**Kick-off: two-pallet robot palletizer**

Our integrators fit end-of-line equipment into small packing halls where people still stack cartons by hand. They want a palletizing cell with one collaborative arm maker and one cell maker behind it: us. No two sites are alike, so they must be able to level the cell, set it to the carton and change a failed joint with hand tools. Plan for 50 cells a year.

**The load.** Cartons are 300 x 200 x 206 mm and weigh up to 6 kg. Two 1200 x 800 x 144 mm pallets stand side by side, 16 cartons to a layer, stacked to at least 1 m above the floor. Cartons arrive from the left and from the right, 1.2 m up, one at a time on request. We need four a minute.

**Ratings and connections.** Payload is 10 kg, gripper and carton together. The tool face is ISO 9409-1-50-4-M6. Supply is 230 V, 1200 W, and air at 6 bar through an 8 mm hose. The arm's control box is given: 475 x 423 x 268 mm, 17 kg, 48 V and 600 W.

**The site.** Dry indoor hall with cardboard dust. Standing equipment and pallets fit in 2.8 x 2.5 m. The cell weighs no more than 450 kg without its load. The floor may be 10 mm out of level.

**People.** Pallet trucks come from the front, with no gate to open. Closing gaps follow ISO 13854 (25 mm for a finger), or motion stops before anyone gets there. A power cut must drop neither arm nor carton.

**Money and shop.** Price to the integrator is 60,000 euro. We are a small-lot welding, sheet-metal and machining shop. Tooling may cost 40,000 euro in all, and two fitters build each cell.

**Design reasoning**

**What the far corner asks**

Five layers make 144 + 5 x 206 = 1174 mm, the first full layer above 1 m. The hardest place is the outer front carton of the lowest layer. Gripped 25 and 20 mm toward the pallet's middle, it lies 1070 mm from the cell's middle and 1035 mm in front of the arm's base line. The wrist there is 604 mm below the shoulder.

The arm has links of 612 and 572 mm, 1184 mm together.

| Layout | Link length needed at that corner | Verdict |
|---|---|---|
| Fixed arm in the middle | √(1364² + 604²) = 1492 mm | With 10 kg in all the shoulder holds about 245 N m; scaled by length that is 309, which leaves 21 of the joint's 330 to move with |
| Fixed arm on a lift | 1364 mm with the shoulder level with the wrist | A lift cures height, not width |
| Two fixed arms | 1169 mm | Works, but a second arm and control box defeat the price |
| One arm on a horizontal track | √(1001² + 604²) = 1169 mm | Chosen |

The track works over ±620 mm. The shoulder stands 1150 mm above the floor; 30 mm more and the corner is out of reach.

**An arm that leans out past its feet**

The arm reaches 1035 mm forward, but the frame's front feet stand only 280 mm forward. A floor beam between the pallets carries a fifth foot 1070 mm forward, and a 40 mm brace ties it to the top. The gripper's pad passes the brace by 220 − 192.5 − 20 = 7.5 mm.

The frame is welded from square tube, 80 mm for the rails and 70 mm for the legs. The top rails have 6 mm walls because clamps and ties screw straight into them. The base keeps 3 mm: 6 mm there would add about 7.3 m x 6.1 kg/m = 45 kg. Control box and drive cabinet hang inside the frame and take no floor.

**Crossing between pallets**

Arm, payload and carriage come to about 53 kg. A 50 mm toothed belt on 25-tooth pulleys moves 250 mm a turn, so 1 m/s takes 240 rpm, or 2400 rpm at the 3000 rpm servo through 10:1. The longest crossing, 1240 mm, then costs about 1.3 s of the 15 s per carton.

- **Force:** 1.27 N m x 10 / 0.0398 m = 319 N before losses; 285 N lasting and 850 N peak are counted on.
- **Stopping on the motor:** 53 x 1² / (2 x 850) = 31 mm.
- **Stopping on the brake alone:** 1.3 x 10 / 0.0398 = 327 N gives 81 mm. The limit switches act 75 mm before the buffers, which take the last 6 mm. The brake's closing time adds 1 mm a millisecond to that; what the buffers must then absorb is to be worked out before release.
- **Guidance:** two size 20 rails 164 mm apart, with blocks 148 mm apart along them. A 283 N m tilt along the track, the worse direction, puts 283 / 0.148 / 2 = 956 N on each of four blocks rated 17.8 kN.

**Torque in the joints**

Three joint sizes cover six axes: two large, one medium, three small. Each has a frameless motor, a strain wave gear (ratio 101, efficiency taken as 0.76), a brake and its drive board.

| N m | Shoulder | Elbow | Wrists |
|---|---|---|---|
| Worst standing load, estimated for 13 kg at the tool | 283 | 130 | 23 |
| Joint, lasting / peak | 216 / 330 | 100 / 150 | 36 / 56 |
| Motor x 101 x 0.76 | 330 | 154 | 58 |
| Gear's peak limit | 333 | 157 | 70 |

Shoulder and elbow can't stand at full stretch for long. They come near it only for the moment of setting a carton down.

**A level place to pick from**

Each lane slopes 13.5°, with rollers every 90 mm, so at least three carry a carton. Picking on the slope would mean tilted cartons more than 800 mm apart. Instead both lanes run onto one level table. Its reversing belt draws the carton against the stop under the opposite lane, where its middle lies 106 mm from the table's, whatever speed it came with. Guides on threaded studs close to 206 mm, which centres a 200 mm carton within ±3 mm; the integrator sets them on site.

**When the power goes**

Twenty-four suction cells of 28 mm give 14,780 mm². At only 20 kPa of vacuum they hold 296 N, against 118 N for 6 kg accelerated upward at 1 g. The ejector's suction valve is open without current, and a non-return valve backs it. In each joint a sprung pin catches a three-spoked wheel.

**People beside an open track**

A fence needs gates, which the brief rules out. Two laser scanners watch the floor and stop track and arm when someone comes within 1.7 m. The carriage's overhang passes the track's ends with 26 mm of room for a finger.

**Lines to the gripper**

Arm cable, sensor line and two air hoses run through an energy chain of 100 mm radius. The arm's power then goes inside, through hollow joint shafts. Air and sensor line stay outside, in clipped loops, so a worn hose is changed without opening a joint.

**Materials and processes at 50 a year**

| Pieces | Material | Process and what it asks |
|---|---|---|
| Frame | S235 tube and plate | Sawn or laser cut, welded, powder coated; track pads faced after welding |
| Scanner guard | S235 bar, 70 mm square | Sawn, drilled, painted yellow |
| Track beam | 6063-T6 | Extruded; rail seats, shoulders and feet milled, holes drilled |
| Carriage, end plates, track heads | 6061-T6 | Milled from plate or block, no tooling |
| Joint housings, elbow bend | A356 | Sand cast, four patterns; a die-casting tool has too few parts to pay |
| Rotor shafts | 42CrMo4 | Turned, seats ground |
| Caps | PA12 | Printed; four shapes share no mould |
| Lane channels, table, air and scanner brackets | Galvanised, stainless or mild steel | Laser cut and folded |
| Guide clamps | PA6-GF30 | Moulded; 600 a year justify a mould |

Bought: rails, belt, servo, gears, motors, bearings, rollers, ejector, cabinet and scanners.

**Building and service**

The frame is welded, its pads faced, then coated, and the cabinets and air unit are hung in it. Rails go on the beam, then end plates, heads, belt and carriage. The track is clamped down, and drive and chain follow. Joints are built on the bench and joined from the base outward, each followed by its feed wires; then come the caps, gripper, stand, table, lanes, scanners and outer lines. On site the front scanner's guard is anchored to the floor, and the reset buttons are hung up and plugged in. To change a joint, the fitter unplugs the wires under the caps, takes the plugs off those that pass a hollow shaft, rolls a rubber band aside and undoes a ring of radial screws at each seam.

**Against the brief**

| Target | Verdict |
|---|---|
| 16 a layer, 1 m stack | Met: 1174 mm; 15 mm of reach left at the far corner |
| 10 kg payload | Met within peak torque: 245 of 330 N m at the shoulder; not lasting at full stretch, so the mean over a cycle is to be worked out against 216 and 100 N m |
| Four cartons a minute | To be tested |
| Handover at 1.2 m | Met within 16 mm: top roller at 1184 mm |
| One at a time on request | Each lane has a send signal to the line; to be tested with it |
| Tool face, air, control box | Met: four M6 on a 50 mm circle, 8 mm hose fitting, the given box hung in the frame |
| 1200 W | To be tested: 600 + 400 + 50 W before losses |
| 2.8 x 2.5 m | Met: 2.49 x 2.36 m over pallets, rear scanner and the front scanner's guard |
| 450 kg | To be weighed; estimated at 310 to 365 kg |
| 10 mm floor error | Met: the stand's feet, which have the least to spare, go 4 mm in and 10 mm out |
| Set to the carton on site | Met by the guides' threaded studs |
| Cardboard dust | To be tested; joints and drive cabinet are sealed |
| No gate; gaps or stop | 26 mm above the track's ends; elsewhere motion must stop first, and the stopping distance is to be tested, with the time the joints take to settle on their pins |
| Power cut | To be tested |
| Joint change with hand tools | Met, but slowed by the wires through the hollow shafts, which need their plugs refitted |
| Price, tooling | Not costed; one arm, sand castings and printed caps serve them |
| Two fitters a cell | Not shown; hours and heaviest lifts are to be worked out |

Trade-offs, the first three only with the measure named, the last four still open:

- A brake pin may let its rotor turn 120° first, so the shoulder alone can let a stretched arm sag 1300 mm x 1.19° = 27 mm. That can catch a finger. At every scanner stop the control therefore drops the pins and lets each joint creep the way its load pulls, until a spoke rests on its pin before anyone gets there. A later power cut then finds no play.
- Someone close beside a pallet is hidden from both scanners. The stop therefore latches until it is reset. On the frame a reset button could be pressed from that hidden place, so the two hang on the hall's walls or columns outside the scanned floor, one in view of each pallet and its outer side. They come with the cell, each with 10 m of cable that plugs into the stop station on its side; the model has only their sockets yet. A restart takes both, one after the other, with the floor clear to both scanners from the first press to the second.
- The front scanner stands 85 mm ahead of the pallets, where a truck can hit it and turn its view away from people. A steel block 70 mm wide and high, anchored to the floor ahead of it, takes the blow and ends 10 mm under the scanner's window. A truck with an empty pallet, about 100 kg at 1 m/s, brings 50 J; stopped within 5 mm that is 10 kN, shared by two M12 anchors. A pallet carried higher than the block meets the floor beam, which runs on over the scanner to 95 mm ahead of the pallets. The tip of a bare, half raised fork can still enter the 50 mm between block and beam, and a hard blow on the beam can shift the frame: after either, the frame's level and the scanner's view are checked before a restart. As a blow may go unreported, the scanner must also watch a fixed contour and stop the cell when it shifts.
- Only the top roller brakes. Without friction a carton could reach about 1.8 m/s; more brake rollers fit the same holes, and trials with 6 kg must show how many it takes.
- The table belt pulls 0.8 / 0.019 = 42 N, against an estimated 40 N for a carton held at the stop. That is too close for a guess: the drag must be measured, and a stronger motor roller chosen if it is higher.
- The hose loop at the base bends tighter than hoses like and is a wearing part; it must be laid wider, to the hose's least radius.
- The arm's 600 W don't give full torque and full speed together; the 15 s cycle has to be planned within them.

The measures against the first three keep people from being hurt, so no cell starts work on a site until all of them have been tried there.

design.py (build123d, millimetres) builds the pieces and their assembly, and ends with product, the parts list, where each made piece names the folder of its shop programs. Its other words: bodies: what moves as one, the first standing still; joins: how the copies of a body hold; joints: a tree, each at 0 in the pose drawn; stops: copies that meet at the end of a range; couples: gears, screws, belts and cables; followers: pushed along until they touch; springs: their two ends; order: each copy with the way it comes from, and how far; show: about six seconds of the product at work; beside: lies by the product; yearly: how many are made in a year; spec: the ratings, loads, sizes and flows of such a product; drives: what moves each axis; tools: tool points with their payload; harnesses: wires and cables with their ends, holds and runs, cut to length; tolerances: datums, sizes and fits that matter, by piece. Part 1 of 6:

FILE: design.py
"""Two-pallet palletizer: a six-axis collaborative arm on a belt track, with two roller infeeds."""

from collections import namedtuple
from contextlib import contextmanager
from dataclasses import dataclass
from functools import cache, partial
from itertools import pairwise
from math import asin, atan2, cos, degrees, hypot, pi, radians, remainder, sin, tan

from build123d import *


# ---- Screws: pitch, clearance hole, cap head, counterbore, button head, nut across flats and high
PITCH = {2: 0.4, 3: 0.5, 4: 0.7, 5: 0.8, 6: 1, 8: 1.25, 16: 2}
CLEARANCE = {3: 3.4, 4: 4.5, 5: 5.5, 6: 6.6, 8: 9}
CAP_HEAD = {3: 5.5, 4: 7, 5: 8.5, 6: 10, 8: 13}
COUNTERBORE = {4: 8, 5: 10, 6: 11, 8: 15}
BUTTON_HEAD = {3: 5.7, 4: 7.6, 5: 9.5, 6: 10.5, 8: 14}
NUT = {4: (7, 3.2), 6: (10, 5.2), 8: (13, 6.8), 16: (24, 14.8)}
SERRATED = {4: (4.3, 8, 0.5), 8: (8.4, 15, 0.8)}  # DIN 6798 A
TAPPING_PILOT = 3.3  # for 4.2 tapping screws
SUNK_HEAD = 2.24  # ISO 10642, in diameters
X, Y, Z = Vector(1, 0, 0), Vector(0, 1, 0), Vector(0, 0, 1)
ON = (Align.CENTER, Align.CENTER, Align.MIN)
UNDER = (Align.CENTER, Align.CENTER, Align.MAX)
SIDES = (-1, 1)

# ---- Frame
FRAME_L, FRAME_H, BASE_H = 2000, 790, 200
TRACK_Y = 330  # middle of frame and track, behind the pallets
TUBE, LEG, POST = 80, 70, 40
TUBE_WALL, TOP_WALL, POST_WALL = 3, 6, 2
TOP_SPAN, BASE_SPAN = 260, 560  # between the middles of the long rails
LEG_X, POST_X = FRAME_L / 2 - TUBE / 2, 555
CROSS_XS = (-LEG_X, -POST_X, 0, POST_X, LEG_X)
POST_L = FRAME_H - TUBE - BASE_H
POST_Y = TRACK_Y - TOP_SPAN / 2
LEG_RAKE = degrees(atan2((BASE_SPAN - TOP_SPAN) / 2, POST_L))
LEG_L = POST_L / cos(radians(LEG_RAKE))
FLOOR_BEAM_L, FLOOR_FOOT = 930, 180  # the beam runs on over the front scanner, and takes the blow of a pallet that is carried high
SCANNER, SCANNER_DROP, SCANNER_BOLTS, SCANNER_BOLT_Z = (80, 80, 95), 10, (60, 20), -58  # two safety scanners watch the floor round the cell
SCANNER_BRACKET, SCANNER_BRACKET_T, SCANNER_REACH, SCANNER_SCREWS = (50, 78), 4, 38, 40  # its legs; from its two screws to the scanner's back
SCANNER_INSET = 128  # of these screws from the floor beam's nose
SCANNER_GUARD, SCANNER_GUARD_GAP = (70, 120, 70), 10  # it ends under the scanner's window; from the beam's nose
GUARD_ANCHORS = (70, 14, 30, 20)  # two M12 floor anchors: apart, hole, counterbore, steel under the nut
SCANNER_PLUG, SCANNER_PLUG_HOLE = (24, 33), 18  # its M12 plug, beside and below the middle of its four screws
BRACE_SLOPE, BRACE_RISE = 44, 552
BRACE_L = BRACE_RISE / sin(radians(BRACE_SLOPE))
FOOT_PAD, FOOT_PAD_T = 56, 12
TRACK_PAD = (95, 276, 5)  # across both top rails; all six are faced to one plane after welding
STAND_TIE_X, STAND_TIE_W, STAND_TIE_T, STAND_TIE_BOLTS = 830, 90, 4, 50
RISE_X, TOP_CLIP_X, TOP_CLIP_Y, REAR_CLIP_Z = -650, -330, 36, -10  # the arm's lines climb beside the cabinet's door
BASE_CLIP_XS, BASE_CLIP_Y, LINES_CLIP_XS = (-110, 400), 10, (-230, -470)  # under the base rails
CLIP_W, CLIP_WALL, CLIP_TAB, CLIP_REACH = 12, 2.3, 1.6, 7.5  # P-clips; the screw stands CLIP_REACH beside the bundle
CABLE_D, LINES_D, CHAIN_BUNDLE = 8, 13, 16  # bores that grip a cable, the outside lines, and these with the arm cable
VENT = 6
FLAT_L, FLAT_T = 570, 6
FLAT_X = POST_X + POST / 2 - FLAT_L / 2
BOX_Y = POST_Y + POST / 2 + FLAT_T  # backs of cabinet and control box

# ---- Drive cabinet and the arm's control box
CABINET, CABINET_D, CABINET_T = 500, 210, 1.5
LID, LID_D, CABINET_MOUTH, LID_GASKET, LID_SQUEEZE = 496, 17, 474, (10, 5), 1.5
KNUCKLE, HINGE_Y, LOCK_X = (9, 20), 170, 205
MAIN_SWITCH, MAIN_SWITCH_HOLE = (-CABINET / 2, -170, 135), 22.5
CABINET_X, CABINET_Z = -310, 455
CABINET_BOLTS, CABINET_FLAT_H = (420, 440), 60
PANEL, PANEL_T = 470, 2
PANEL_STUD, CABINET_STUD, LUG_T = (110, 190), (130, CABINET / 2, 50), 0.8  # earth studs
HINGE_STUD, LID_STUD = (-CABINET / 2, 40, 160), (-190, -170)  # the door's earth strap runs along the hinge between these
GLANDS = [(x, 110) for x in (-150, -105, -60, 10, 80, 150, -182)] + [(x, 155) for x in (-182, 115, 180, -125, -85)]
STOP_BOX, STOP_PARTING, STOP_H, STOP_WALL = (68, 106), 27, 53, 2.5  # stations with a stop button, and a socket for the reset button on the hall's wall
STOP_BUTTON_Y, STOP_SCREWS = 21, [(s * 22, s * 42) for s in SIDES]
STOP_SHIFT, STOP_RISE = 20, 150  # one beside each pallet: along the left end's cross tube and up the right front leg
CONTROL_BOX, CONTROL_X, CONTROL_Z = (475, 423, 268), 263, 476
CONTROL_BOLTS, CONTROL_FLAT_H = (440, 280), 90
SERVO_DRIVE, SUPPLY, RELAY, TERMINALS = (55, 160, 130), (99, 82, 30), (45, 99, 114), (60, 85, 70)
DIN_RAIL_L, DIN_RAIL_BOLTS = 100, 80
CABINET_UNITS = {SERVO_DRIVE: (-125, 60), SUPPLY: (0, 110), RELAY: (140, 40), TERMINALS: (10, -70)}
HUB, HUB_Z = (30, 140, 22), 332

# ---- Air service unit, on the left post
AIR_UNIT_Z, AIR_UNIT_REACH, AIR_UNIT_SCREWS = 270, 58, (30, 70)  # the regulator's shoulder and axis; the bracket's screws above it
AIR_BRACKET_W, AIR_BRACKET_H, AIR_BRACKET_T, AIR_BRACKET_ARMS = 50, 97, 3, (82, 115)
REGULATOR, REGULATOR_NECK, REGULATOR_PORT, REGULATOR_KNOB = (40, 40, 52), (30, 10), 22, (32, 42, 60)
BOWL, GAUGE = (36, 85), (36, 14)
SHUT_OFF, SHUT_OFF_GAP, SHUT_OFF_STEP, SHUT_OFF_HANDLE = (72, 36, 43), 11, (36, 28), (32, 30)
FITTING_D, FITTING_L = 14, 18  # push-in fittings for the 8 mm hose
PORT_D, PORT_PITCH, PORT_L = 13.16, 1.337, 8  # their thread: G1/4

# ---- Track, from the middle of the beam's underside
BEAM_L, BEAM_W, BEAM_H = 1680, 220, 100
BEAM_WALL, BEAM_SIDE, BEAM_DECK = 4, 12, 9
BEAM_LAND, BEAM_FOOT_Y, RAIL_SHOULDER = (22, 1), 95, (6, 2.5)  # milled feet and rail seats, and the edge that each rail is pushed against
BEAM_SLOTS = (30, 54, 78)
CLAMP_XS, CLAMP_L, CLAMP_W, CLAMP_H, CLAMP_BOLTS = (-780, -470, -160, 160, 470, 780), 95, 26, 36, 56
RAIL_Y, RAIL_L, RAIL_PITCH, RAIL_W, RAIL_H, BLOCK_H = 82, 1660, 60, 20, 17.5, 30  # size 20 profile rail
RAIL_XS = [RAIL_PITCH * (k - 13.5) for k in range(28)]
BLOCK_X, BLOCK_BOLTS = 74, (36, 32)
END_PLATE_T, PLATE_CORNER = 12, 3
HEAD_L, HEAD_W, HEAD_H, HEAD_IN = 133, 200, 122, 70  # HEAD_IN: from the inner face to the pulley's axis
PULLEY_X, PULLEY_Z = BEAM_L / 2 + END_PLATE_T + HEAD_IN, 78
HEAD_BORE, HEAD_SEAT, HEAD_BOLTS, HEAD_CORNER_HOLES, HEAD_CHAMFER = 88, 30, 88, 104, 5
HEAD_WINDOW = (70, 86, 10.5, 63)  # wide, high, corner, deep
# The end plate has two screws of its own in the beam; a head comes off it whole, by the other four. Across and above the pulley's axis
BEAM_SCREWS, HEAD_SCREWS = [[(s * 48, z) for s in SIDES] for z in (0, -52)]
PLATE_SCREWS = [(s * 62, 52) for s in SIDES]
PULLEY_BEARING = (55, 100, 21)  # 6211
CIRCLIP_GROOVE = (103.5, 3.15)  # DIN 472, 100
HEAD_GROOVE = HEAD_SEAT - PULLEY_BEARING[2] - 0.3  # from the face to the groove's inner flank
SHAFT_BORE, PULLEY_BORE = 42, 58
SUPPORT_RING = (55, 68, 3)  # DIN 988: it gives the inner ring the abutment that a 6211 asks
BEARING_SPAN = HEAD_W - 2 * HEAD_SEAT + 0.4  # the bearings float between seats and circlips
SHAFT_SHOULDER = BEARING_SPAN / 2 - SUPPORT_RING[2]
PULLEY_HUB, PULLEY_HUB_L = 76, 14
DRIVE_BUSH_Z, DRIVE_BUSH_L, BUSH_SCREW_Z = 50, 40, 58
BELT_PITCH, BELT_W, PULLEY_TEETH = 10, 50, 25  # AT10
PITCH_R = BELT_PITCH * PULLEY_TEETH / (2 * pi)
BELT_BACK, BELT_LAND, BELT_TOOTH = 1.1, 0.9, 2.5
TOOTH_GAP, TOOTH_FLANK = 7.6, 65  # the groove for an AT10 tooth
BELT_WINDOW_W, BELT_WINDOW_R = BELT_W + 14, 6  # in the end plates
BELT_WINDOWS = ((39, 12), (-53, 40))  # middle and height; the lower one goes down to the beam's floor, so that the belt's end slides out
STROKE = 1400
BUFFER_D, BUFFER_L, BUFFER_Y, BUFFER_Z = 25, 25, 49, 117  # they leave a finger's room between carriage and end plate
FINGER_GAP = 26  # between the adapter plate and a head that it overhangs at the buffers; ISO 13854 asks 25
CARRIAGE_Z = BEAM_H + BLOCK_H
CARRIAGE_L, CARRIAGE_T, CARRIAGE_GRIP = BEAM_L - STROKE - 2 * BUFFER_L, PULLEY_Z + HEAD_H / 2 + FINGER_GAP - CARRIAGE_Z, 7
STRIKER, STRIKER_BOLTS = (36, 18, 24), 18
ANCHOR, ANCHOR_BOLTS = (40, 78, 11), (20, 58)
BELT_BLOCK, BELT_BOLTS, DRAW_Y = (80, *ANCHOR[1:]), (50, 62), 14
TAKE_UP = 7  # left at each end of the belt
ADAPTER_L, ADAPTER_T, ADAPTER_BOLTS = 380, 20, (80, 190)
RISER_D, RISER_H, RISER_BORE, RISER_FLANGE = 196, 43, 144, 14
CHAIN_Y, CHAIN_R, CHAIN_W, CHAIN_H, CHAIN_X = 184, 100, 50, 30, -70
CHAIN_PITCH, CHAIN_LINKS, CHAIN_END_L, CHAIN_END_W = 40, 28, 100, 76
TIE_MOUNT, TIE_MOUNT_H = 19, 5
TRAY_L, TRAY_W, TRAY_H, TRAY_T, TRAY_X, BRACKET_CORNER = 960, 90, 30, 2, 290, 6
OVERRUN = 75  # from limit switch to buffer, so that a hand's 100 stay between carriage and end plate; 53 kg stop from 1 m/s in 31 mm
MAGNET, MAGNET_SCREWS = (90, 20, 13), 50  # on the carriage
SWITCH, SWITCH_RANGE = (40, 26, 13), 60  # the limit switches
SWITCH_GAP = CARRIAGE_Z - BEAM_SLOTS[-1] - SWITCH[1] / 2  # the magnet passes so far above them, which leaves a finger room
SWITCH_LEAD = round((SWITCH_RANGE ** 2 - SWITCH_GAP ** 2) ** 0.5)  # a switch trips so far ahead of the magnet's end
SWITCH_X, WORK_X = STROKE / 2 - OVERRUN + MAGNET[0] / 2 + SWITCH_LEAD, STROKE / 2 - OVERRUN - 5
STRAP_REACH = 10
ADAPTER_CLIP_XS = (-70, 60)  # the outside lines run along the adapter's rear edge, and rise from it
WAIST_ANGLE, WAIST_CLIP_OFF, WAIST_SCREWS_OFF = 255, 9.5, 21  # the lines on the base housing, from its port; their clip's and guide's screws
LINE_GUIDE, LINE_GUIDE_WALL, LINE_GUIDE_R, LINE_GUIDE_NOTCH, LINE_GUIDE_GRIP, LINE_GUIDE_WRAP = (84, 52, 20), 3, 32, (46, 14), 5, 8
WRIST_CLIP_ANGLE, WRIST_CLIP_TURN, SPACER_CLIP_TURN = 240, 60, -110

# ---- Arm
SHOULDER_H, UPPER_ARM, FOREARM, WRIST_OFFSET, FLANGE_OFFSET = 127.3, 612, 572.3, 163.9, 92.2
UPPER_TUBE, FOREARM_TUBE = (110, 3), (85, 2.5)  # across, wall
COLLAR_LAP, GLUE_GAP, COLLAR_PIN = 30, 0.1, (4, 8)  # a pin clocks each collar in its tube and backs the glue
CAP_INSERT, CAP_CLIP_TURN = (6, 7), -20  # for the clip on the shoulder's cap
FOOT_D, FOOT_T, FOOT_CIRCLE, FOOT_SOCKET_Z = 190, 12, 170, 20
FOOT_TURN = 90  # its socket looks along the track
TOOL_BOSS, TOOL_RECESS, TOOL_CIRCLE, TOOL_STEP = 63, 31.5, 50, 6.5  # ISO 9409-1-50-4-M6
TOOL_FLOOR, TOOL_SOCKET_Z, TOOL_BOARD_R, TOOL_POST_R = 18, 7, 31, 26.5
CAST_WALL, CAP_WALL, CABLE_TUBE_WALL, BAND_T, BAND_GRIP, BOARD_T = 4, 2, 1, 1.5, 0.5, 1.6
GASKET_T, GASKET_GAP = 3, 2  # foam, free and squeezed
GEAR_RATIO = 101
THERMAL_PAD = (22, 10)
TOOL_PLUGS, TOOL_NETS = {"J1": (0, 0), "J2": (0, 11)}, ["+24V", "OUT_2", "GND", "OUT_1", "IN_1"]
BEARING_W, TUBE_BEARING_W, RING_T, LEAD_HOLE = 7, 4, 4.5, 7
OUT_SCREWS, REGISTER, WASHER_GAP = 16, 2, 1  # the output flange's screws, the rim that centres it on the gear, and its wave washer's room
SEAL_W, SHAFT_SEAL_H, SEAL_PLATE_T = 4, 3.5, 1.5  # lip seals shut the gear's grease in at both ends
WAVE_W, KEY, KEY_DEPTHS = 9, (3, 8), (1.8, 1.4)  # the wave generator and its DIN 6885 key: wide, long; keyways in shaft and hub
SHAFT_CLIPS = {30: (1.5, 28.6, 3.5, 5), 25: (1.2, 23.9, 3, 4.4), 20: (1.2, 19, 2.6, 4)}  # DIN 471: thick, groove, back, lugs
CODE_PITCH = 25.4 / 225  # of the motor encoder's lines, as the AEDR-9820 reads them
TUBE_FLANGE = (4, 2)  # the cable tube's, wide and thick
POST_ANGLES, PIN_ANGLE, LEAD_ANGLE, RING_ANGLE = (60, 180, 300), 240, 28, 155  # about the joint's axis, from the side port
# heights above the motor carrier's back
SPRING_L, PIN_STROKE, THRUST_Z, STAR_Z, DISC_Z, SINK_Z, BOARD_Z = 3, 2.6, 4, 5.7, 16.1, 12, 19
CLUTCH_SPARE, CLUTCH_BITE = 0.3, 0.2  # the clutch spring works so far above its solid height, and is drawn so far into its washer
STAR_T, SPOKES, SPOKE_TIP, FACING_W, FACING_T, SHIM_T, SINK_T = 2, 3, 2.5, 4, 0.8, 1, 2


@dataclass(frozen=True)
class Module:
    """One size of joint. z runs from the output seam to the cap, x toward the side port."""

    name: str
    r: float  # barrel
    port_z: float
    port_x: float
    rim_z: float  # middle of the slanted rim under the cap
    slant: float
    crown: float  # slope of the cap's top
    screw: int  # seam and gear screws
    seam_screws: int
    cup: float  # depth of the seam's cup
    band: float
    gear: int  # strain wave size
    gear_r: float
    gear_l: float
    gear_circle: float
    gear_screws: int
    out_circle: float  # the circular spline's tapped holes, outside its teeth
    out_pilot: float
    motor: tuple  # stator across, stack, over the windings, stator's bore, rotor's bore
    bearing: tuple  # bore, across
    tube_bearing: tuple  # carries the cable tube in the rotor shaft: bore, across
    board_r: float
    cap_post: int
    spoke: float  # the brake star wheel's, at its root
    clutch_l: float  # the working height of the spring that squeezes the star wheel
    lines: int  # of the motor encoder

    port_r = property(lambda s: s.r - 1)
    spigot_r = property(lambda s: s.port_r - s.screw)
    spigot_l = property(lambda s: s.cup - 0.3)
    throat_r = property(lambda s: s.spigot_r - 1.5 * s.screw - 0.5)
    mouth_z = property(lambda s: s.band + 0.5)
    out_z = property(lambda s: s.band + 4)  # the gear's output face
    web_z = property(lambda s: s.out_z - s.screw - 1)
    ring_z = property(lambda s: s.out_z + REGISTER + s.screw + 1)  # under the gear screws' heads
    journal_r = property(lambda s: s.gear_r - 3)  # the output seal's lip runs on it
    seal_r = property(lambda s: s.gear_r + 1)
    seal_z = property(lambda s: s.mouth_z + 0.5 + SEAL_W)  # the shoulder behind the output seal
    wave_z = property(lambda s: s.out_z + 12)
    wave_r = property(lambda s: s.shaft_r + 1.5)  # the wave generator's bore
    land_r = property(lambda s: s.shaft_r + 2.5)  # the shaft seal's lip runs on it
    gear_z = property(lambda s: s.ring_z + s.gear_l)  # the gear's back
    seat_z = property(lambda s: s.gear_z + 3)
    room_z = property(lambda s: s.seat_z + 2 * s.screw + 2)
    neck_r = property(lambda s: s.gear_circle / 2 - s.screw)
    spline_r = property(lambda s: s.gear * 1.27)
    hub_r = property(lambda s: s.bearing[1] / 2 + 2.5)
    stator_r = property(lambda s: s.motor[0] / 2)
    stack_z = property(lambda s: s.gear_z + 4 + (s.motor[2] - s.motor[1]) / 2)
    back_z = property(lambda s: s.gear_z + s.motor[2] + 11.5)  # the motor carrier's back
    shaft_r = property(lambda s: s.bearing[0] / 2)
    shaft_z = property(lambda s: s.back_z + 16.5)
    tube_r = property(lambda s: s.tube_bearing[0] / 2)
    ring_r = property(lambda s: s.shaft_r + 4)  # the output encoder
    clutch_r = property(lambda s: s.shaft_r + 1)  # the brake star wheel's bore
    clutch_z = property(lambda s: s.back_z + STAR_Z + STAR_T + FACING_T)  # under its spring
    clip_z = property(lambda s: s.clutch_z + s.clutch_l + SHIM_T + SHAFT_CLIPS[s.bearing[0]][0])  # the groove's loaded flank
    code_r = property(lambda s: s.lines * CODE_PITCH / (2 * pi))
    post_r = property(lambda s: s.stator_r - 4.5)
    star_r = property(lambda s: s.post_r - 4.5)
    pin_r = property(lambda s: s.star_r + 2.5)
    board_z = property(lambda s: s.back_z + BOARD_Z)
    tube_z = property(lambda s: s.board_z + 4 + RING_T)
    board_flat = property(lambda s: s.stator_r)
    post_z = property(lambda s: s.board_z + BOARD_T + s.cap_post)
    length = property(lambda s: s.post_z + 5 + s.post_r * tan(radians(s.crown)))


LARGE = Module("Large", r=74.5, port_z=90, port_x=86, rim_z=156, slant=11, crown=4, screw=5, seam_screws=12, cup=13.5, band=17,
               gear=32, gear_r=71, gear_l=34, gear_circle=132, gear_screws=12, out_circle=100, out_pilot=110,
               motor=(115, 25, 39, 86, 72), bearing=(30, 42), tube_bearing=(20, 27), board_r=64, cap_post=35, spoke=9, clutch_l=1.8, lines=1024)
MEDIUM = Module("Medium", r=59, port_z=65, port_x=68, rim_z=110, slant=19, crown=10, screw=4, seam_screws=10, cup=11, band=14,
                gear=25, gear_r=55, gear_l=22, gear_circle=102, gear_screws=12, out_circle=77, out_pilot=85,
                motor=(85, 19, 30, 63, 51), bearing=(25, 37), tube_bearing=(15, 21), board_r=51, cap_post=14, spoke=7, clutch_l=1.3, lines=900)
SMALL = Module("Small", r=45, port_z=61.7, port_x=54, rim_z=100, slant=16, crown=0, screw=3, seam_screws=8, cup=8.5, band=11,
               gear=17, gear_r=40, gear_l=18, gear_circle=74, gear_screws=12, out_circle=54, out_pilot=60,
               motor=(60, 15, 24, 43, 33), bearing=(20, 32), tube_bearing=(12, 18), board_r=39, cap_post=25, spoke=5, clutch_l=1, lines=800)
FOOT_H = SHOULDER_H - LARGE.port_z
TOOL_L = FLANGE_OFFSET - SMALL.port_z
BEND = LARGE.port_x + LARGE.port_z - MEDIUM.port_z + SMALL.port_x + SMALL.port_z - WRIST_OFFSET  # the elbow bend's legs
COLLARS = {  # joint size, tube, length, the pin's angle
    "Shoulder collar": (LARGE, UPPER_TUBE, 44, 270), "Upper elbow collar": (MEDIUM, UPPER_TUBE, 24, 90),
    "Lower elbow collar": (MEDIUM, FOREARM_TUBE, 42, 90), "Wrist collar": (SMALL, FOREARM_TUBE, 20, 90)}
UPPER_TUBE_L = UPPER_ARM - LARGE.port_x - MEDIUM.port_x - COLLARS["Shoulder collar"][2] - COLLARS["Upper elbow collar"][2]
FOREARM_TUBE_L = FOREARM - BEND - SMALL.port_x - COLLARS["Lower elbow collar"][2] - COLLARS["Wrist collar"][2]

# ---- Pose
CARRIAGE_X, HEADING, UPPER_RISE, FOREARM_FALL = 606, 16.5, 58.5, 53
# From this pose: the joint limits in the control box's locked safety settings. They hold for jogging too, and take in every place on
# pallets, lanes and table
CELL_LIMITS = {"base": (-165, 50), "shoulder": (-85, 55), "elbow": (-40, 100), "wrist 1": (-60, 70), "wrist 2": (-15, 15), "wrist 3": (-50, 135)}

# ---- Gripper, down from the tool flange
SPACER_L = 62
SPACER_HEAD, SPACER_WALL, SPACER_FOOT, SPACER_FOOT_T = 10, 4, 128, 6
PLENUM, PLENUM_WALL, PLENUM_DECK, PLENUM_R = (290, 190, 14), 21, 4, 20
RIB_Y, RIB_W, CHAMBER_R, CROSS_WAY, PORT = 40, 12, 9, 24, 12
GROOVE_INSET, GROOVE_W = 14, 8
SUCTION_PLATE_T, FACE_T = 3, 25
SUCTION_GRID, SUCTION_CELL, ORIFICE = (42, 40, 6, 4), 28, 1
PLENUM_SCREWS = [(x, s * 90) for s in SIDES for x in (-110, 0, 110)] + [(s * 140, y) for s in SIDES for y in (-40, 40)]
EJECTOR, EJECTOR_X = (40, 2 * RIB_Y - 16, 30), 88
PAD, PAD_TOP, PAD_OPENING = (385, 280, 81), 18, (230, 150)
WRIST_PAD_D, WRIST_PAD_H, WRIST_PAD_DROP = 170, 160, 16
WRIST_PAD_SEAM_Z, WRIST_PAD_SEAM_ANGLE = 118, 145
WRIST_PAD_LEAN = 3.5  # of its open back, where the mould's halves shut on each other

# ---- Infeeds
INFEED_Y, INFEED_W, INFEED_L, INFEED_SLOPE = 1000, 340, 980, 13.5
INFEED_SHIFT = 10  # of the stand's middle from the frame's
INFEED_X, INFEED_Z = 260, 975  # lower end of the channels' top edge
CHANNEL_H, CHANNEL_LIP, CHANNEL_T = 68, 15, 2
ROLLER_D, ROLLER_L, AXLE_D, AXLE_DROP, HOLE_PITCH = 50, 304, 8, 15, 22.5
AXLE_XS = [22 + HOLE_PITCH * k for k in range(43)]
ROLLER_XS = AXLE_XS[1::4][:10]
BRAKED_XS = ROLLER_XS[-1:]  # a carton leaves the top roller at 0.3 m/s and runs free down to the table's belt
AXLE_L = INFEED_W + 16
CROSS_TIE_D, CROSS_TIE_DROP, CROSS_TIE_XS = 16, 52, [85 + 275 * k for k in range(4)]
CLEAR_W = INFEED_W - 2 * CHANNEL_T
GUIDE, GUIDE_START, GUIDE_Z, GUIDE_XS = (980, 6, 25), -25, 68, (100, 450, 800)
GUIDE_GAP, GUIDE_MOUTH, GUIDE_FUNNEL, GUIDE_BEND_R = 206, 250, (480, 750), 100  # the guides close in on the carton above the table
GUIDE_BELL = (35, 6)  # their lower ends open out, to centre the carton that comes across from the other lane
GUIDE_CLAMP_W, GUIDE_CLAMP_T, GUIDE_CLAMP_DROP, GUIDE_SCREW_X = 38, 16, 26, 8.5
GUIDE_STUDS = (100, 100, 80)
END_STOP_T, END_STOP_EAR, END_STOP_INSET, END_STOP_TONGUE = 4, 34, 6, (240, 20)  # under its own lane's rollers; it stops the other lane's carton on the table
PROFILE, PROFILE_CORE, PROFILE_CAP_T, STAND_X, STAND_FOOT, STAND_H = 40, 6.8, 3, 995, 60, 1130
STAND_RAIL_ZS = (150, 770)  # the upper rails lie lower than the track
STAND_BAR_ZS = {-1: (110, 730), 1: (110, 1055)}  # the cross bars at the left and the right end
STAND_Y, STAND_DECK = INFEED_W / 2 + PROFILE / 2, STAND_RAIL_ZS[1] + PROFILE / 2
STAND_POSTS = {"Left stand post": (-1, [-1], STAND_H), "Short stand post": (-1, [1], STAND_DECK), "Stand post": (1, SIDES, STAND_H)}  # end, sides, top
SADDLE_T, SADDLE_XS, SADDLE_EYE = 4, (262, 500), (44, 435, 917)
TABLE_L, TABLE_Z, TABLE_SKIRT, TABLE_LIP, TABLE_T = 516, 955, 45, 28, 2
TABLE_ROLLER_D, TABLE_ROLLER_L, TABLE_ROLLER_X, TABLE_NIP = 38, 260, 240, 3  # a motor roller on the right, an idler on the left
TABLE_AXLE_D, TABLE_STUB, TABLE_BELT_W, TABLE_BELT_T = 12, (10, 12), 240, 1.5  # the motor's stub: across its flats, long
TABLE_ROLLER_DROP = TABLE_ROLLER_D / 2 - 0.1  # the belt slides on the table's top
LINK, LINK_X, LINK_ZS = (44, 72, 4), 288, (888, 932)
LINK_HEAD, LINK_HEAD_Z, LINK_HEAD_HOLES, LINK_NECK = (116, 20), 12, 24, (18, 60)  # on the left infeed's rear link
TABLE_RAIL_L, BEARER_X, BEARER_Z, GUSSET_W, GUSSET_WALL = 620, 235, TABLE_Z - TABLE_SKIRT - PROFILE / 2, 36, 4
TABLE_BOLT_Y, SADDLE_BOLTS = 154, [(300, STAND_RAIL_ZS[1]), (460, STAND_RAIL_ZS[1]), (LINK_X, STAND_DECK + PROFILE / 2)]

# ---- Load
PALLET, PALLET_X, PALLET_Y = (1200, 800, 144), 645, -425
CARTON, CARTON_WALL, CARTON_GAP = (300, 200, 206), 3, 5
PICK_X = INFEED_X - END_STOP_T - CARTON[0] / 2  # of a carton against an end stop, from the table's middle
GRIP_SHIFT = (25, 20)  # a carton is gripped so far toward the pallet's middle: the pad clears the brace, and all suction cells stay covered
STACK_X, STACK_Y, LEFT_STACK_X, LEFT_STACK_Y = 637, -770, -565, -680


# ================================================================ Features

Bore = namedtuple("Bore", "at along d depth thread pitch head head_depth sink through ream", defaults=(0, 0, 0, 0, 0, True, False))


def plain(at, along, d, depth, **more):
    return Bore(Vector(at), Vector(along), d, depth, **more)


def clear(at, along, screw, depth, head_depth=0, sunk=False):
    """A screw's clearance hole, counterbored or countersunk."""
    return plain(at, along, CLEARANCE[screw], depth, head=COUNTERBORE[screw] if head_depth else 0, head_depth=head_depth,
                 sink=round(SUNK_HEAD * screw, 2) * sunk)


def tapped(at, along, screw, thread, through=False, pitch=None, spare=3):
    """A tapped hole; a blind one is drilled so many spare pitches deeper."""
    pitch = pitch or PITCH[screw]
    return plain(at, along, screw, thread + spare * pitch * (not through), thread=thread, pitch=pitch, through=through)


def core_d(hole):
    return round(hole.d - hole.pitch + 0.01, 1) if hole.thread else hole.d


def drill(holes):
    """Cuts holes into the part that is being built."""
    tools = []
    for h in holes:
        r, start = (h.d if h.through else core_d(h)) / 2, -1
        if h.sink:
            side = [(h.sink / 2, start), (h.sink / 2, 0), (r, h.sink / 2 - r)]
        elif h.head:
            side = [(h.head / 2, start), (h.head / 2, h.head_depth), (r, h.head_depth)]
        elif h.thread and not h.through:
            side = [(h.d / 2, start), (h.d / 2, h.thread), (r, h.thread)]
        else:
            side = [(r, start)]
        end = h.depth + h.through
        outline = Wire.make_polygon([(x, 0, z) for x, z in [(0, start), *side, (r, end), (0, end)]])
        tools.append(Plane(h.at, z_dir=h.along) * Solid.revolve(Face(outline), 360, Axis.Z))
    add(tools, mode=Mode.SUBTRACT)


def polar(r, angle, z=0):
    return Vector(r * cos(radians(angle)), r * sin(radians(angle)), z)


def circle_of(d, count, z=0, start=0):
    return [polar(d / 2, start + 360 * k / count, z) for k in range(count)]


def corners(length, width):
    return [(a * length / 2, b * width / 2) for a in SIDES for b in SIDES]


def outline(points, plane=Plane.XZ):
    """A closed sketch through points; on XZ it is the half section of a turned piece."""
    with BuildSketch(plane) as sketch:
        with BuildLine():
            Polyline(*points, close=True)
        make_face()
    return sketch.sketch


def band(r0, r1, z0, z1):
    """The half section of a plain ring."""
    return [(r0, z0), (r1, z0), (r1, z1), (r0, z1)]


def folded(points, t, plane=Plane.YZ):
    """The section of a sheet that is folded square along this middle line, with inside radii of one thickness."""
    line = [Vector(at) for at in points]
    lefts = [Z.cross(b - a).normalized() * t / 2 for a, b in pairwise(line)]
    shifts = [lefts[0], *[a + b for a, b in pairwise(lefts)], lefts[-1]]
    inward = [(a + b) * (1 if a.cross(b).Z > 0 else -1) for a, b in pairwise(lefts)]
    with BuildSketch(plane) as sketch:
        Polygon(*[at + shift * side for side in SIDES for at, shift in list(zip(line, shifts))[::-side]], align=None)
        for side, radius in ((1, t), (-1, 2 * t)):
            fillet([sketch.vertices().sort_by_distance(at + shift * side)[0] for at, shift in zip(line[1:], inward)], radius)
    return sketch.sketch


# ================================================================ Standard parts


def make_ring(bore, across, width):
    with BuildPart() as ring:
        revolve(outline(band(bore / 2, across / 2, 0, width)), Axis.Z)
    return ring.part


def make_bearing_ring(face, parting, width):
    """One ring of a ball bearing, from its seat to the parting; the row of balls is drawn as a ridge of the inner ring."""
    r, edge = face / 2, 0.3 if face < parting else -0.3
    race = [(parting / 2 + rise, width * share) for rise, share in ((0, 1), (0, 0.7), (width / 8, 0.6), (width / 8, 0.4), (0, 0.3), (0, 0))]
    with BuildPart() as ring:
        revolve(outline([(r + edge, 0), (r, 0.3), (r, width - 0.3), (r + edge, width), *race]), Axis.Z)
    return ring.part


def make_screw(standard, d, length):
    with BuildPart() as screw:
        if standard == "ISO4762":
            r, top = CAP_HEAD[d] / 2, d
            head = [(d / 2, 0), (r, 0), (r, 0.9 * d), (0.9 * r, d)]
        elif standard == "ISO10642":
            r, top = SUNK_HEAD * d / 2, 0
            head = [(d / 2, d / 2 - r), (r, 0)]
        elif standard == "TAPPING":
            r, top = 0.95 * d, 0.83 * d
            head = [(d / 2, 0), (r, 0), (r, 0.48 * d), (0.62 * d, top)]
        else:
            top, head = 0, [(d / 2, 0)]
        tip = [(0.1 * d, -length), (d / 2, 0.8 * d - length)] if standard == "TAPPING" else [(d / 2, -length)]
        revolve(outline([(0, -length), *tip, *head, (0, top)]), Axis.Z)
        if standard == "ISO7380":
            r, top = BUTTON_HEAD[d] / 2, 0.55 * d
            with BuildSketch(Plane.XZ):
                with BuildLine():
                    Polyline((0.4 * d, top), (0, top), (0, 0), (r, 0), (r, 0.08 * d))
                    RadiusArc((r, 0.08 * d), (0.4 * d, top), -1.1 * d)
                make_face()
            revolve(axis=Axis.Z)
        with BuildSketch(Plane.XY.offset(top)):
            RegularPolygon({"ISO4762": 0.46, "ISO4026": 0.29}.get(standard, 0.36) * d, 6)
        extrude(amount=-0.4 * d, mode=Mode.SUBTRACT)
    return screw.part


def make_nut(d):
    with BuildPart() as nut:
        with BuildSketch():
            RegularPolygon(NUT[d][0] / 2, 6, major_radius=False)
            Circle(d / 2, mode=Mode.SUBTRACT)
        extrude(amount=NUT[d][1])
    return nut.part


def make_dowel(d, length):
    with BuildPart() as dowel:
        Cylinder(d / 2, length, align=ON)
        chamfer(dowel.edges().filter_by(GeomType.CIRCLE), 0.5)
    return dowel.part


def make_stud(d, length):
    with BuildPart() as stud:
        Cylinder(d / 2, length, align=UNDER)
    return stud.part


def make_insert(d, across, length):
    with BuildPart() as insert:
        Cylinder(across / 2, length, align=UNDER)
        Hole(d / 2)
    return insert.part


def make_slot_nut():
    with BuildPart() as nut:
        Box(20, 13, 4.5, align=UNDER)
        Box(20, 7.8, 2, align=ON)
        Hole(3)
    return nut.part


def make_standoff(length):
    with BuildPart() as standoff:
        with BuildSketch():
            RegularPolygon(2.75, 6, major_radius=False)
        extrude(amount=length)
        Cylinder(1.5, 5, align=UNDER)
        with Locations((0, 0, length)):
            Hole(1.5, min(length - 1, 7))
    return standoff.part


def make_o_ring(bore, cord):
    with BuildPart() as ring:
        Torus((bore + cord) / 2, cord / 2)
    return ring.part


def make_levelling_foot(d, height, base, anchor):
    """Its plate has a lug on +x for a floor anchor."""
    with BuildPart() as foot:
        revolve(outline([(0, 0), (base / 2, 0), (base / 2, base / 12), (d, base / 4), (d / 2, base / 4), (d / 2, height), (0, height)]), Axis.Z)
        with BuildSketch(Plane.XY.offset(base / 4)):
            RegularPolygon(0.85 * d, 6)
        extrude(amount=0.7 * d)
        with BuildSketch():
            SlotCenterPoint((base / 2, 0), (base, 0), 3 * anchor)
            with Locations((base, 0)):
                Circle(anchor / 2, mode=Mode.SUBTRACT)
        extrude(amount=base / 16)
    return foot.part


def make_p_clip(d):
    """The bundle lies along x, the screw stands on +y."""
    with BuildPart() as clip:
        with BuildSketch():
            SlotCenterPoint((0, (clip_screw(d) + CLIP_W / 2) / 2), (0, clip_screw(d)), CLIP_W)
            Rectangle(CLIP_W, CLIP_W / 2, align=(Align.CENTER, Align.MIN))
            with Locations((0, clip_screw(d))):
                Circle(CLEARANCE[5] / 2, mode=Mode.SUBTRACT)
        extrude(amount=CLIP_TAB)
        with BuildSketch(Plane.YZ):
            with Locations((0, d / 2 + CLIP_WALL)):
                Circle(d / 2 + CLIP_WALL - 0.1)
                Circle(d / 2, mode=Mode.SUBTRACT)
        extrude(amount=CLIP_W / 2, both=True)
    return clip.part


def clip_screw(d):
    return d / 2 + CLIP_REACH


def make_panel_part(thread, reach, across, height, bore=0):
    """A gland, socket or fitting: its thread points to -z, its hexagon bears on z = 0."""
    with BuildPart() as fitting:
        Cylinder(thread / 2, reach, align=UNDER)
        with BuildSketch():
            RegularPolygon(across / 2, 6, major_radius=False)
        extrude(amount=height / 3)
        Cylinder(0.42 * across, height, align=ON)
        if bore:
            Hole(bore / 2)
    return fitting.part


def make_unit(width, length, height):
    """An electrical unit's case, with a mounting ear at each end."""
    with BuildPart() as unit:
        Box(width, length, height, align=ON)
        fillet(unit.edges().filter_by(Axis.Z), 3)
        Box(16, length + 28, 3, align=ON)
        with GridLocations(1, length + 16, 1, 2):
            Hole(CLEARANCE[4] / 2)
    return unit.part


def make_din_rail():
    half = [(13.5, 0), (13.5, 6.5), (17.5, 6.5), (17.5, 7.5)]  # EN 60715, TH 35 x 7.5
    with BuildPart() as rail:
        extrude(outline(half + [(-y, z) for y, z in reversed(half)], Plane.YZ), DIN_RAIL_L / 2, both=True)
        with Locations((0, 0, 1)):
            Box(DIN_RAIL_L, 25, 7, align=ON, mode=Mode.SUBTRACT)
        with GridLocations(DIN_RAIL_BOLTS, 1, 2, 1):
            Hole(2.6)
    return rail.part


def make_rail_unit(width, length, height):
    """An electrical unit that clips on a DIN rail."""
    half = [(17.8, 4.5), (16.9, 6.45), (17.55, 6.45), (17.55, 7.5)]
    with BuildPart() as unit:
        with Locations((0, 0, height)):
            Box(width, length, height - 4.5, align=UNDER)
        extrude(outline(half + [(-y, z) for y, z in reversed(half)], Plane.YZ), width, both=True, mode=Mode.SUBTRACT)
    return unit.part


# ================================================================ Frame

Tube = namedtuple("Tube", "size wall length mitres holes", defaults=((0, 0), ()))


def vent(size, wall, side=-Z):
    return (plain(side * size / 2, -side, VENT, wall),)


def stud_hole(x):
    return plain((x, 0, -TUBE / 2), Z, 18, TUBE_WALL)


def clamp_holes(side):
    y = side * (BEAM_W / 2 + CLAMP_W / 2 - TOP_SPAN / 2)
    return [tapped((x + s * CLAMP_BOLTS / 2, y, TUBE / 2), -Z, 6, TOP_WALL, through=True) for x in CLAMP_XS for s in SIDES]


def post_holes(z, rises):
    return [plain((z + rise - BASE_H - POST_L / 2, 0, POST / 2), -Z, TAPPING_PILOT, POST_WALL) for rise in rises]


CHAIN_END_SCREWS = [(20 - CHAIN_END_L, s * (CHAIN_END_W / 2 - 6)) for s in SIDES]
TRAY_SCREWS = [(x, -33) for x in (-380, 0, 440)]
BASE_CLIP_SCREWS = [(x, s * (BASE_CLIP_Y + clip_screw(CABLE_D))) for x in BASE_CLIP_XS for s in SIDES] + [(x, clip_screw(LINES_D)) for x in LINES_CLIP_XS]
TUBES = {  # each lies along x; a mitre turns about z
    "Front top rail": Tube(TUBE, TOP_WALL, FRAME_L, holes=clamp_holes(-1)),
    "Rear top rail": Tube(TUBE, TOP_WALL, FRAME_L, holes=clamp_holes(1) + [
        tapped((x + dx, CHAIN_Y + y - TOP_SPAN / 2, TUBE / 2), -Z, 4, TOP_WALL, through=True)
        for x, spots in ((TRAY_X, TRAY_SCREWS), (CHAIN_X, CHAIN_END_SCREWS[:1])) for dx, y in spots] + [
        tapped((a * STAND_TIE_X + b * STAND_TIE_BOLTS / 2, TUBE / 2, 0), -Y, 8, TOP_WALL, through=True) for a in SIDES for b in SIDES] + [
        tapped((RISE_X + clip_screw(CHAIN_BUNDLE), TUBE / 2, REAR_CLIP_Z), -Y, 5, TOP_WALL, through=True),
        tapped((TOP_CLIP_X, TOP_CLIP_Y - clip_screw(CHAIN_BUNDLE), TUBE / 2), -Z, 5, TOP_WALL, through=True)]),
    "Base rail": Tube(TUBE, TUBE_WALL, FRAME_L, holes=[stud_hole(s * LEG_X) for s in SIDES] + [
        tapped((*at, -TUBE / 2), Z, 5, TUBE_WALL, through=True) for at in BASE_CLIP_SCREWS]),
    "Top cross tube": Tube(TUBE, TUBE_WALL, TOP_SPAN - TUBE, holes=vent(TUBE, TUBE_WALL)),
    "Station cross tube": Tube(TUBE, TUBE_WALL, TOP_SPAN - TUBE, holes=[
        tapped((STOP_SHIFT + y, TUBE / 2, x), -Y, 4, TUBE_WALL, through=True) for x, y in STOP_SCREWS]),
    "Base cross tube": Tube(TUBE, TUBE_WALL, BASE_SPAN - TUBE, holes=vent(TUBE, TUBE_WALL)),
    "Frame leg": Tube(LEG, TUBE_WALL, LEG_L, (LEG_RAKE, LEG_RAKE), vent(LEG, TUBE_WALL, Y)),
    "Station leg": Tube(LEG, TUBE_WALL, LEG_L, (LEG_RAKE, LEG_RAKE), [
        tapped((STOP_RISE + y, x, -LEG / 2), Z, 4, TUBE_WALL, through=True) for x, y in STOP_SCREWS]),
    "Floor beam": Tube(TUBE, TUBE_WALL, FLOOR_BEAM_L, holes=[stud_hole(FLOOR_FOOT - FLOOR_BEAM_L / 2)] + [
        tapped((SCANNER_INSET - FLOOR_BEAM_L / 2, s * SCANNER_SCREWS / 2, -TUBE / 2), Z, 6, TUBE_WALL, through=True) for s in SIDES]),
    "Brace": Tube(POST, POST_WALL, BRACE_L, (BRACE_SLOPE - 90, BRACE_SLOPE), vent(POST, POST_WALL)),
    "Side post": Tube(POST, POST_WALL, POST_L, holes=post_holes(AIR_UNIT_Z, AIR_UNIT_SCREWS)),
    "Middle post": Tube(POST, POST_WALL, POST_L, holes=post_holes(HUB_Z, [s * (HUB[1] / 2 + 8) for s in SIDES])),
}


def make_frame_tube(name):
    size, wall, length, mitres, holes = TUBES[name]
    with BuildPart() as tube:
        with BuildSketch(Plane.YZ):
            RectangleRounded(size, size, 2 * wall)
            RectangleRounded(size - 2 * wall, size - 2 * wall, wall, mode=Mode.SUBTRACT)
        extrude(amount=length / 2 + size, both=True)
        for side, mitre in zip(SIDES, mitres):
            split(bisect_by=Plane((side * length / 2, 0, 0), z_dir=-side * polar(1, -mitre)))
        drill(holes)
    return tube.part

def make_tube_plug(wall):
    with BuildPart() as plug:
        with BuildSketch():
            RectangleRounded(TUBE, TUBE, 2 * wall)
        extrude(amount=4)
        chamfer(plug.edges().group_by(Axis.Z)[-1], 1.5)
        with BuildSketch():
            RectangleRounded(TUBE - 2 * wall, TUBE - 2 * wall, wall + 1)
            RectangleRounded(TUBE - 2 * wall - 5, TUBE - 2 * wall - 5, wall, mode=Mode.SUBTRACT)
        extrude(amount=-18)
    return plug.part


FOOT_PAD_HOLES = [tapped((0, 0, FOOT_PAD_T), -Z, 16, FOOT_PAD_T, through=True)]


def make_foot_pad():
    with BuildPart() as pad:
        with BuildSketch():
            RectangleRounded(FOOT_PAD, FOOT_PAD, 6)
        extrude(amount=FOOT_PAD_T)
        drill(FOOT_PAD_HOLES)
    return pad.part


def make_track_pad(stock=0):
    with BuildPart() as pad:
        with BuildSketch():
            RectangleRounded(*TRACK_PAD[:2], 3)
            with Locations(*corners(CLAMP_BOLTS, BEAM_W + CLAMP_W)):
                Circle(5, mode=Mode.SUBTRACT)
        extrude(amount=TRACK_PAD[2] + stock)
    return pad.part


STAND_TIE_Y, STAND_TIE_Z = INFEED_Y - STAND_Y - TRACK_Y - (TOP_SPAN + TUBE) / 2, STAND_DECK + STAND_TIE_T - FRAME_H + TUBE / 2


def make_stand_tie():
    """From the rear top rail's back to the top of the stand's upper rail; the slots allow for levelling."""
    t = STAND_TIE_T
    with BuildPart() as tie:
        extrude(folded([(t / 2, -25), (t / 2, STAND_TIE_Z - t / 2), (STAND_TIE_Y + PROFILE / 2, STAND_TIE_Z - t / 2)], t), STAND_TIE_W / 2, both=True)
        with BuildSketch(Plane.XZ):
            with GridLocations(STAND_TIE_BOLTS, 1, 2, 1):
                SlotOverall(17, CLEARANCE[8], rotation=90)
        extrude(amount=-t, mode=Mode.SUBTRACT)
        drill([clear((s * STAND_TIE_BOLTS / 2, STAND_TIE_Y, STAND_TIE_Z), -Z, 6, t) for s in SIDES])
    return tie.part


SCANNER_HOLES = [clear((x, SCANNER_REACH - SCANNER_BRACKET_T, SCANNER_BOLT_Z + z), Y, 5, SCANNER_BRACKET_T) for x, z in corners(*SCANNER_BOLTS)]
SCANNER_BRACKET_HOLES = [clear((s * SCANNER_SCREWS / 2, 0, -SCANNER_BRACKET_T), Z, 6, SCANNER_BRACKET_T) for s in SIDES]


def make_scanner_bracket():
    """It hangs under a beam, or stands on one with the plug through its web; the scanner stands on its +y side."""
    t, (flange, web), (x, z) = SCANNER_BRACKET_T, SCANNER_BRACKET, SCANNER_PLUG
    with BuildPart() as bracket:
        extrude(folded([(SCANNER_REACH - flange, -t / 2), (SCANNER_REACH - t / 2, -t / 2), (SCANNER_REACH - t / 2, -web)], t), SCANNER[0] / 2, both=True)
        drill(SCANNER_HOLES + SCANNER_BRACKET_HOLES + [plain((x, SCANNER_REACH - t, SCANNER_BOLT_Z + z), Y, SCANNER_PLUG_HOLE, t)])
    return bracket.part


def make_scanner():
    """In its bracket's coordinates; the beam leaves through the cone on top."""
    (width, depth, height), optics = SCANNER, 30
    with BuildPart() as scanner:
        with Locations((0, SCANNER_REACH + depth / 2, -SCANNER_DROP - optics)):
            Box(width, depth, height - optics, align=UNDER)
            fillet(scanner.edges().filter_by(Axis.Z).group_by(Axis.Y)[-1], 25)
            Cone(0.35 * width, 0.45 * width, optics, align=ON)
        drill([plain(h.at + Y * h.depth, Y, 5, 8, through=False) for h in SCANNER_HOLES])
    return scanner.part


def make_scanner_guard():
    """A block ahead of the front scanner; the nuts of its floor anchors are sunk, so that the scanner looks over them."""
    height, (span, d, head, grip) = SCANNER_GUARD[2], GUARD_ANCHORS
    with BuildPart() as guard:
        Box(*SCANNER_GUARD, align=ON)
        chamfer(guard.edges().group_by(Axis.Z)[-1], 3)
        drill([plain((0, s * span / 2, height), -Z, d, height, head=head, head_depth=height - grip) for s in SIDES])
    return guard.part


def make_carrier_flat(height, middle, span):
    with BuildPart() as flat:
        with BuildSketch():
            RectangleRounded(FLAT_L, height, 3)
            with Locations(*[(middle + s * span / 2, 0) for s in SIDES]):
                Circle(5, mode=Mode.SUBTRACT)
        extrude(amount=FLAT_T)
    return flat.part


def make_cabinet_flat():
    return make_carrier_flat(CABINET_FLAT_H, CABINET_X + FLAT_X, CABINET_BOLTS[0])


def make_control_box_flat():
    return make_carrier_flat(CONTROL_FLAT_H, CONTROL_X - FLAT_X, CONTROL_BOLTS[0])


# ================================================================ Cabinet: z runs from its back to the lid, y points down


HINGE_X = -(CABINET + KNUCKLE[0] + 1) / 2


def make_cabinet():
    """A seam-welded box; the collar round its mouth presses into the door's gasket."""
    t, front = CABINET_T, CABINET_D - LID_D - 1
    with BuildPart() as cabinet:
        Box(CABINET, CABINET, front, align=ON)
        fillet(cabinet.edges().filter_by(Axis.Z), 2 * t)
        Box(CABINET_MOUTH + 2 * t, CABINET_MOUTH + 2 * t, CABINET_D - t - LID_GASKET[1] + LID_SQUEEZE, align=ON)
        with Locations((0, 0, t)):
            Box(CABINET - 2 * t, CABINET - 2 * t, front - 2 * t, align=ON, mode=Mode.SUBTRACT)
            Box(CABINET_MOUTH, CABINET_MOUTH, CABINET_D, align=ON, mode=Mode.SUBTRACT)
        with Locations(*[(HINGE_X, a * HINGE_Y + b * (KNUCKLE[1] + 0.5), CABINET_D - LID_D / 2) for a in SIDES for b in SIDES]):
            Cylinder(KNUCKLE[0] / 2, KNUCKLE[1], rotation=(90, 0, 0))
            Box(-HINGE_X - CABINET / 2, KNUCKLE[1], 2 * LID_D, align=(Align.MIN, Align.CENTER, Align.MAX))
        drill([clear((*at, 0), Z, 8, t) for at in corners(*CABINET_BOLTS)])
        drill([plain((x, CABINET / 2, z), -Y, 16.2, t) for x, z in GLANDS])
        drill([clear(CABINET_STUD, -Y, 4, t), clear(HINGE_STUD, X, 4, t), plain(MAIN_SWITCH, X, MAIN_SWITCH_HOLE, t)])
    return cabinet.part


def make_cabinet_lid():
    """The door; z runs inward from its face."""
    with BuildPart() as lid:
        Box(LID, LID, LID_D, align=ON)
        fillet(lid.edges().filter_by(Axis.Z), 2 * CABINET_T)
        offset(amount=-CABINET_T, openings=lid.faces().sort_by(Axis.Z)[-1])
        with Locations(*[(HINGE_X, s * HINGE_Y, LID_D / 2) for s in SIDES]):
            Cylinder(KNUCKLE[0] / 2, KNUCKLE[1], rotation=(90, 0, 0))
            Box(-HINGE_X - LID / 2, KNUCKLE[1], 4, align=(Align.MIN, Align.CENTER, Align.CENTER))
        drill([clear(LID_STUD, Z, 4, CABINET_T), plain((LOCK_X, 0), Z, 22, CABINET_T)])
    return lid.part


def make_lid_gasket():
    with BuildPart() as gasket:
        with BuildSketch():
            for side, mode in ((1, Mode.ADD), (-1, Mode.SUBTRACT)):
                size = CABINET_MOUTH + CABINET_T + side * LID_GASKET[0]
                RectangleRounded(size, size, 4, mode=mode)
        extrude(amount=LID_GASKET[1])
    return gasket.part


def make_cam_lock():
    with BuildPart() as lock:
        revolve(outline([(0, -18), (11, -18), (11, 0), (14, 0), (13, 5), (7, 5), (7, -3), (2.5, -3), (2.5, 4), (0, 4)]), Axis.Z)
        Box(11, 2.5, 7)  # double bit
    return lock.part


def make_main_switch():
    """The contact block, behind the wall."""
    with BuildPart() as switch:
        with Locations((0, 0, -CABINET_T)):
            Box(48, 60, 50, align=UNDER)
        fillet(switch.edges().filter_by(Axis.Z), 4)
        drill([plain((0, 0, -CABINET_T), -Z, 22, 10, through=False)])
    return switch.part


def make_main_switch_handle():
    with BuildPart() as handle:
        with BuildSketch():
            RectangleRounded(48, 48, 3)
        extrude(amount=5)
        Cylinder(11, CABINET_T + 10, align=UNDER)
        Cylinder(20, 12, align=ON)
        with BuildSketch(Plane.XY.offset(12)):
            SlotOverall(38, 10)
        extrude(amount=18, taper=3)
        drill([plain((11, -6, 21), Y, 6.5, 12)])  # for a padlock
    return handle.part


def panel_holes():
    holes = [clear(PANEL_STUD, Z, 4, PANEL_T)]
    for size, (x, z) in CABINET_UNITS.items():
        dx, dy = (DIN_RAIL_BOLTS / 2, 0) if size in (RELAY, TERMINALS) else (0, size[1] / 2 + 8)
        holes += [plain((x + s * dx, s * dy - z), Z, TAPPING_PILOT, PANEL_T) for s in SIDES]
    return holes


def make_mounting_plate():
    with BuildPart() as plate:
        with BuildSketch():
            RectangleRounded(PANEL, PANEL, 5)
            with Locations(*corners(*CABINET_BOLTS)):
                Circle(5, mode=Mode.SUBTRACT)
        extrude(amount=PANEL_T)
        drill(panel_holes())
    return plate.part


def make_control_box():
    with BuildPart() as box:
        Box(*CONTROL_BOX, align=ON)
        fillet(box.edges().filter_by(Axis.Z), 8)
        with BuildSketch(Plane.XY.offset(CONTROL_BOX[2] - 25)):  # the door's joint
            Rectangle(*CONTROL_BOX[:2])
            RectangleRounded(CONTROL_BOX[0] - 8, CONTROL_BOX[1] - 8, 6, mode=Mode.SUBTRACT)
        extrude(amount=3, mode=Mode.SUBTRACT)
        drill([plain((*at, 0), Z, 8, 14, through=False) for at in corners(*CONTROL_BOLTS)])
    return box.part


def make_stop_shell(height, holes):
    """Half of the emergency stop station's box, open toward +z."""
    with BuildPart() as shell:
        Box(*STOP_BOX, height, align=ON)
        fillet(shell.edges().filter_by(Axis.Z), 5)
        offset(amount=-STOP_WALL, openings=shell.faces().sort_by(Axis.Z)[-1])
        drill(holes)
    return shell.part


def make_stop_button():
    with BuildPart() as button:
        revolve(outline([(0, -42), (14.5, -42), (14.5, -STOP_WALL), (11, -STOP_WALL), (11, 0), (14.75, 0), (14.75, 11), (9, 11), (9, 20),
                         (20, 20), (20, 31), (14, 38), (0, 39)]), Axis.Z)
    return button.part


def make_reset_socket():
    """The reset button's cable comes from the hall's wall and plugs in here."""
    with BuildPart() as socket:
        revolve(outline([(0, -25), (14.5, -25), (14.5, -STOP_WALL), (11, -STOP_WALL), (11, 0), (14.75, 0), (14.75, 5), (6, 5), (6, 14), (4.3, 14), (4.3, 6), (0, 6)]), Axis.Z)
    return socket.part


# In the air bracket and the shut-off valve x points away from the post, y to the front.
SHUT_OFF_HOLES = [clear((x, -SHUT_OFF[1] / 4, SHUT_OFF[2]), -Z, 4, SHUT_OFF[2], 4.5) for x in (8, 28)]
AIR_BRACKET_HOLES = [tapped((SHUT_OFF_GAP + h.at.X, h.at.Y, AIR_BRACKET_H), -Z, 4, AIR_BRACKET_T, through=True) for h in SHUT_OFF_HOLES]
SHUT_OFF_INLET = Plane((SHUT_OFF[0], 0, SHUT_OFF_STEP[1] / 2), z_dir=X)
SHUT_OFF_OUTLET = Plane((FITTING_D / 2 + 2, SHUT_OFF[1] / 2, SHUT_OFF[2] - FITTING_D / 2 - 2), x_dir=-Z, z_dir=Y)
SHUT_OFF_STEM = Vector(SHUT_OFF[0] - SHUT_OFF_STEP[0] / 2, 0, SHUT_OFF_STEP[1])
REGULATOR_INLET = Plane((0, REGULATOR[1] / 2 + 3, -REGULATOR_PORT), x_dir=Z, z_dir=Y)


def make_air_bracket():
    """The regulator hangs under its lower arm, and the shut-off valve stands on the upper one."""
    t, (lower, upper), top = AIR_BRACKET_T, AIR_BRACKET_ARMS, AIR_BRACKET_H - AIR_BRACKET_T / 2
    with BuildPart() as bracket:
        extrude(folded([(lower, t / 2), (t / 2, t / 2), (t / 2, top), (upper, top)], t, Plane.XZ), AIR_BRACKET_W / 2, both=True)
        drill([plain((AIR_UNIT_REACH, 0), Z, REGULATOR_NECK[0] + 0.5, t), *[clear((0, 0, z), X, 4, t) for z in AIR_UNIT_SCREWS], *AIR_BRACKET_HOLES])
    return bracket.part


def make_air_unit():
    """Filter regulator: its threaded neck stands on z = 0, and the bowl hangs in a slotted guard."""
    (width, _, height), (bowl, drop) = REGULATOR, BOWL
    with BuildPart() as unit:
        Box(*REGULATOR, align=UNDER)
        chamfer(unit.edges().filter_by(Axis.Z), 5)
        chamfer(unit.edges().group_by(Axis.Z)[0], 1.5)
        Cylinder(bowl / 2, height + drop, align=UNDER)
        fillet(unit.edges().sort_by(Axis.Z)[0], 10)
        with Locations((0, 0, -height - 0.45 * drop)):
            with PolarLocations(bowl / 2, 4, 45):
                Box(3, 6, drop / 2, mode=Mode.SUBTRACT)  # sight slots
        Cylinder(4.5, height + drop + 12, align=UNDER)  # drain
        Cylinder(REGULATOR_NECK[0] / 2, REGULATOR_NECK[1], align=ON)
        Cylinder(4, 2 * REGULATOR_NECK[1], align=ON)  # spindle
        with BuildSketch(REGULATOR_INLET):
            Circle(12)
        extrude(amount=-2 * REGULATOR_INLET.origin.Y)  # port bosses
        with BuildSketch(Plane((width / 2, 0, -REGULATOR_PORT), z_dir=X)):
            Circle(GAUGE[0] / 2)
        extrude(amount=GAUGE[1])
        drill([plain((width / 2 + GAUGE[1], 0, -REGULATOR_PORT), -X, GAUGE[0] - 4, 1.5, through=False)])  # dial
        drill([plain(REGULATOR_INLET.origin, -Y, PORT_D, PORT_L + 2, through=False)])
    return unit.part


def make_regulator_knob():
    foot, across, height = REGULATOR_KNOB
    with BuildPart() as knob:
        revolve(outline([(4, 0), (foot / 2, 0), (across / 2, height / 2), (across / 2, height), (0, height), (0, REGULATOR_NECK[1]), (4, REGULATOR_NECK[1])]), Axis.Z)
        fillet(knob.edges().filter_by(GeomType.CIRCLE).sort_by(Axis.Z)[-1], 6)
        with PolarLocations(across / 2 + 1.5, 10, 18):
            Cylinder(3, height, align=ON, mode=Mode.SUBTRACT)  # flutes
    return knob.part
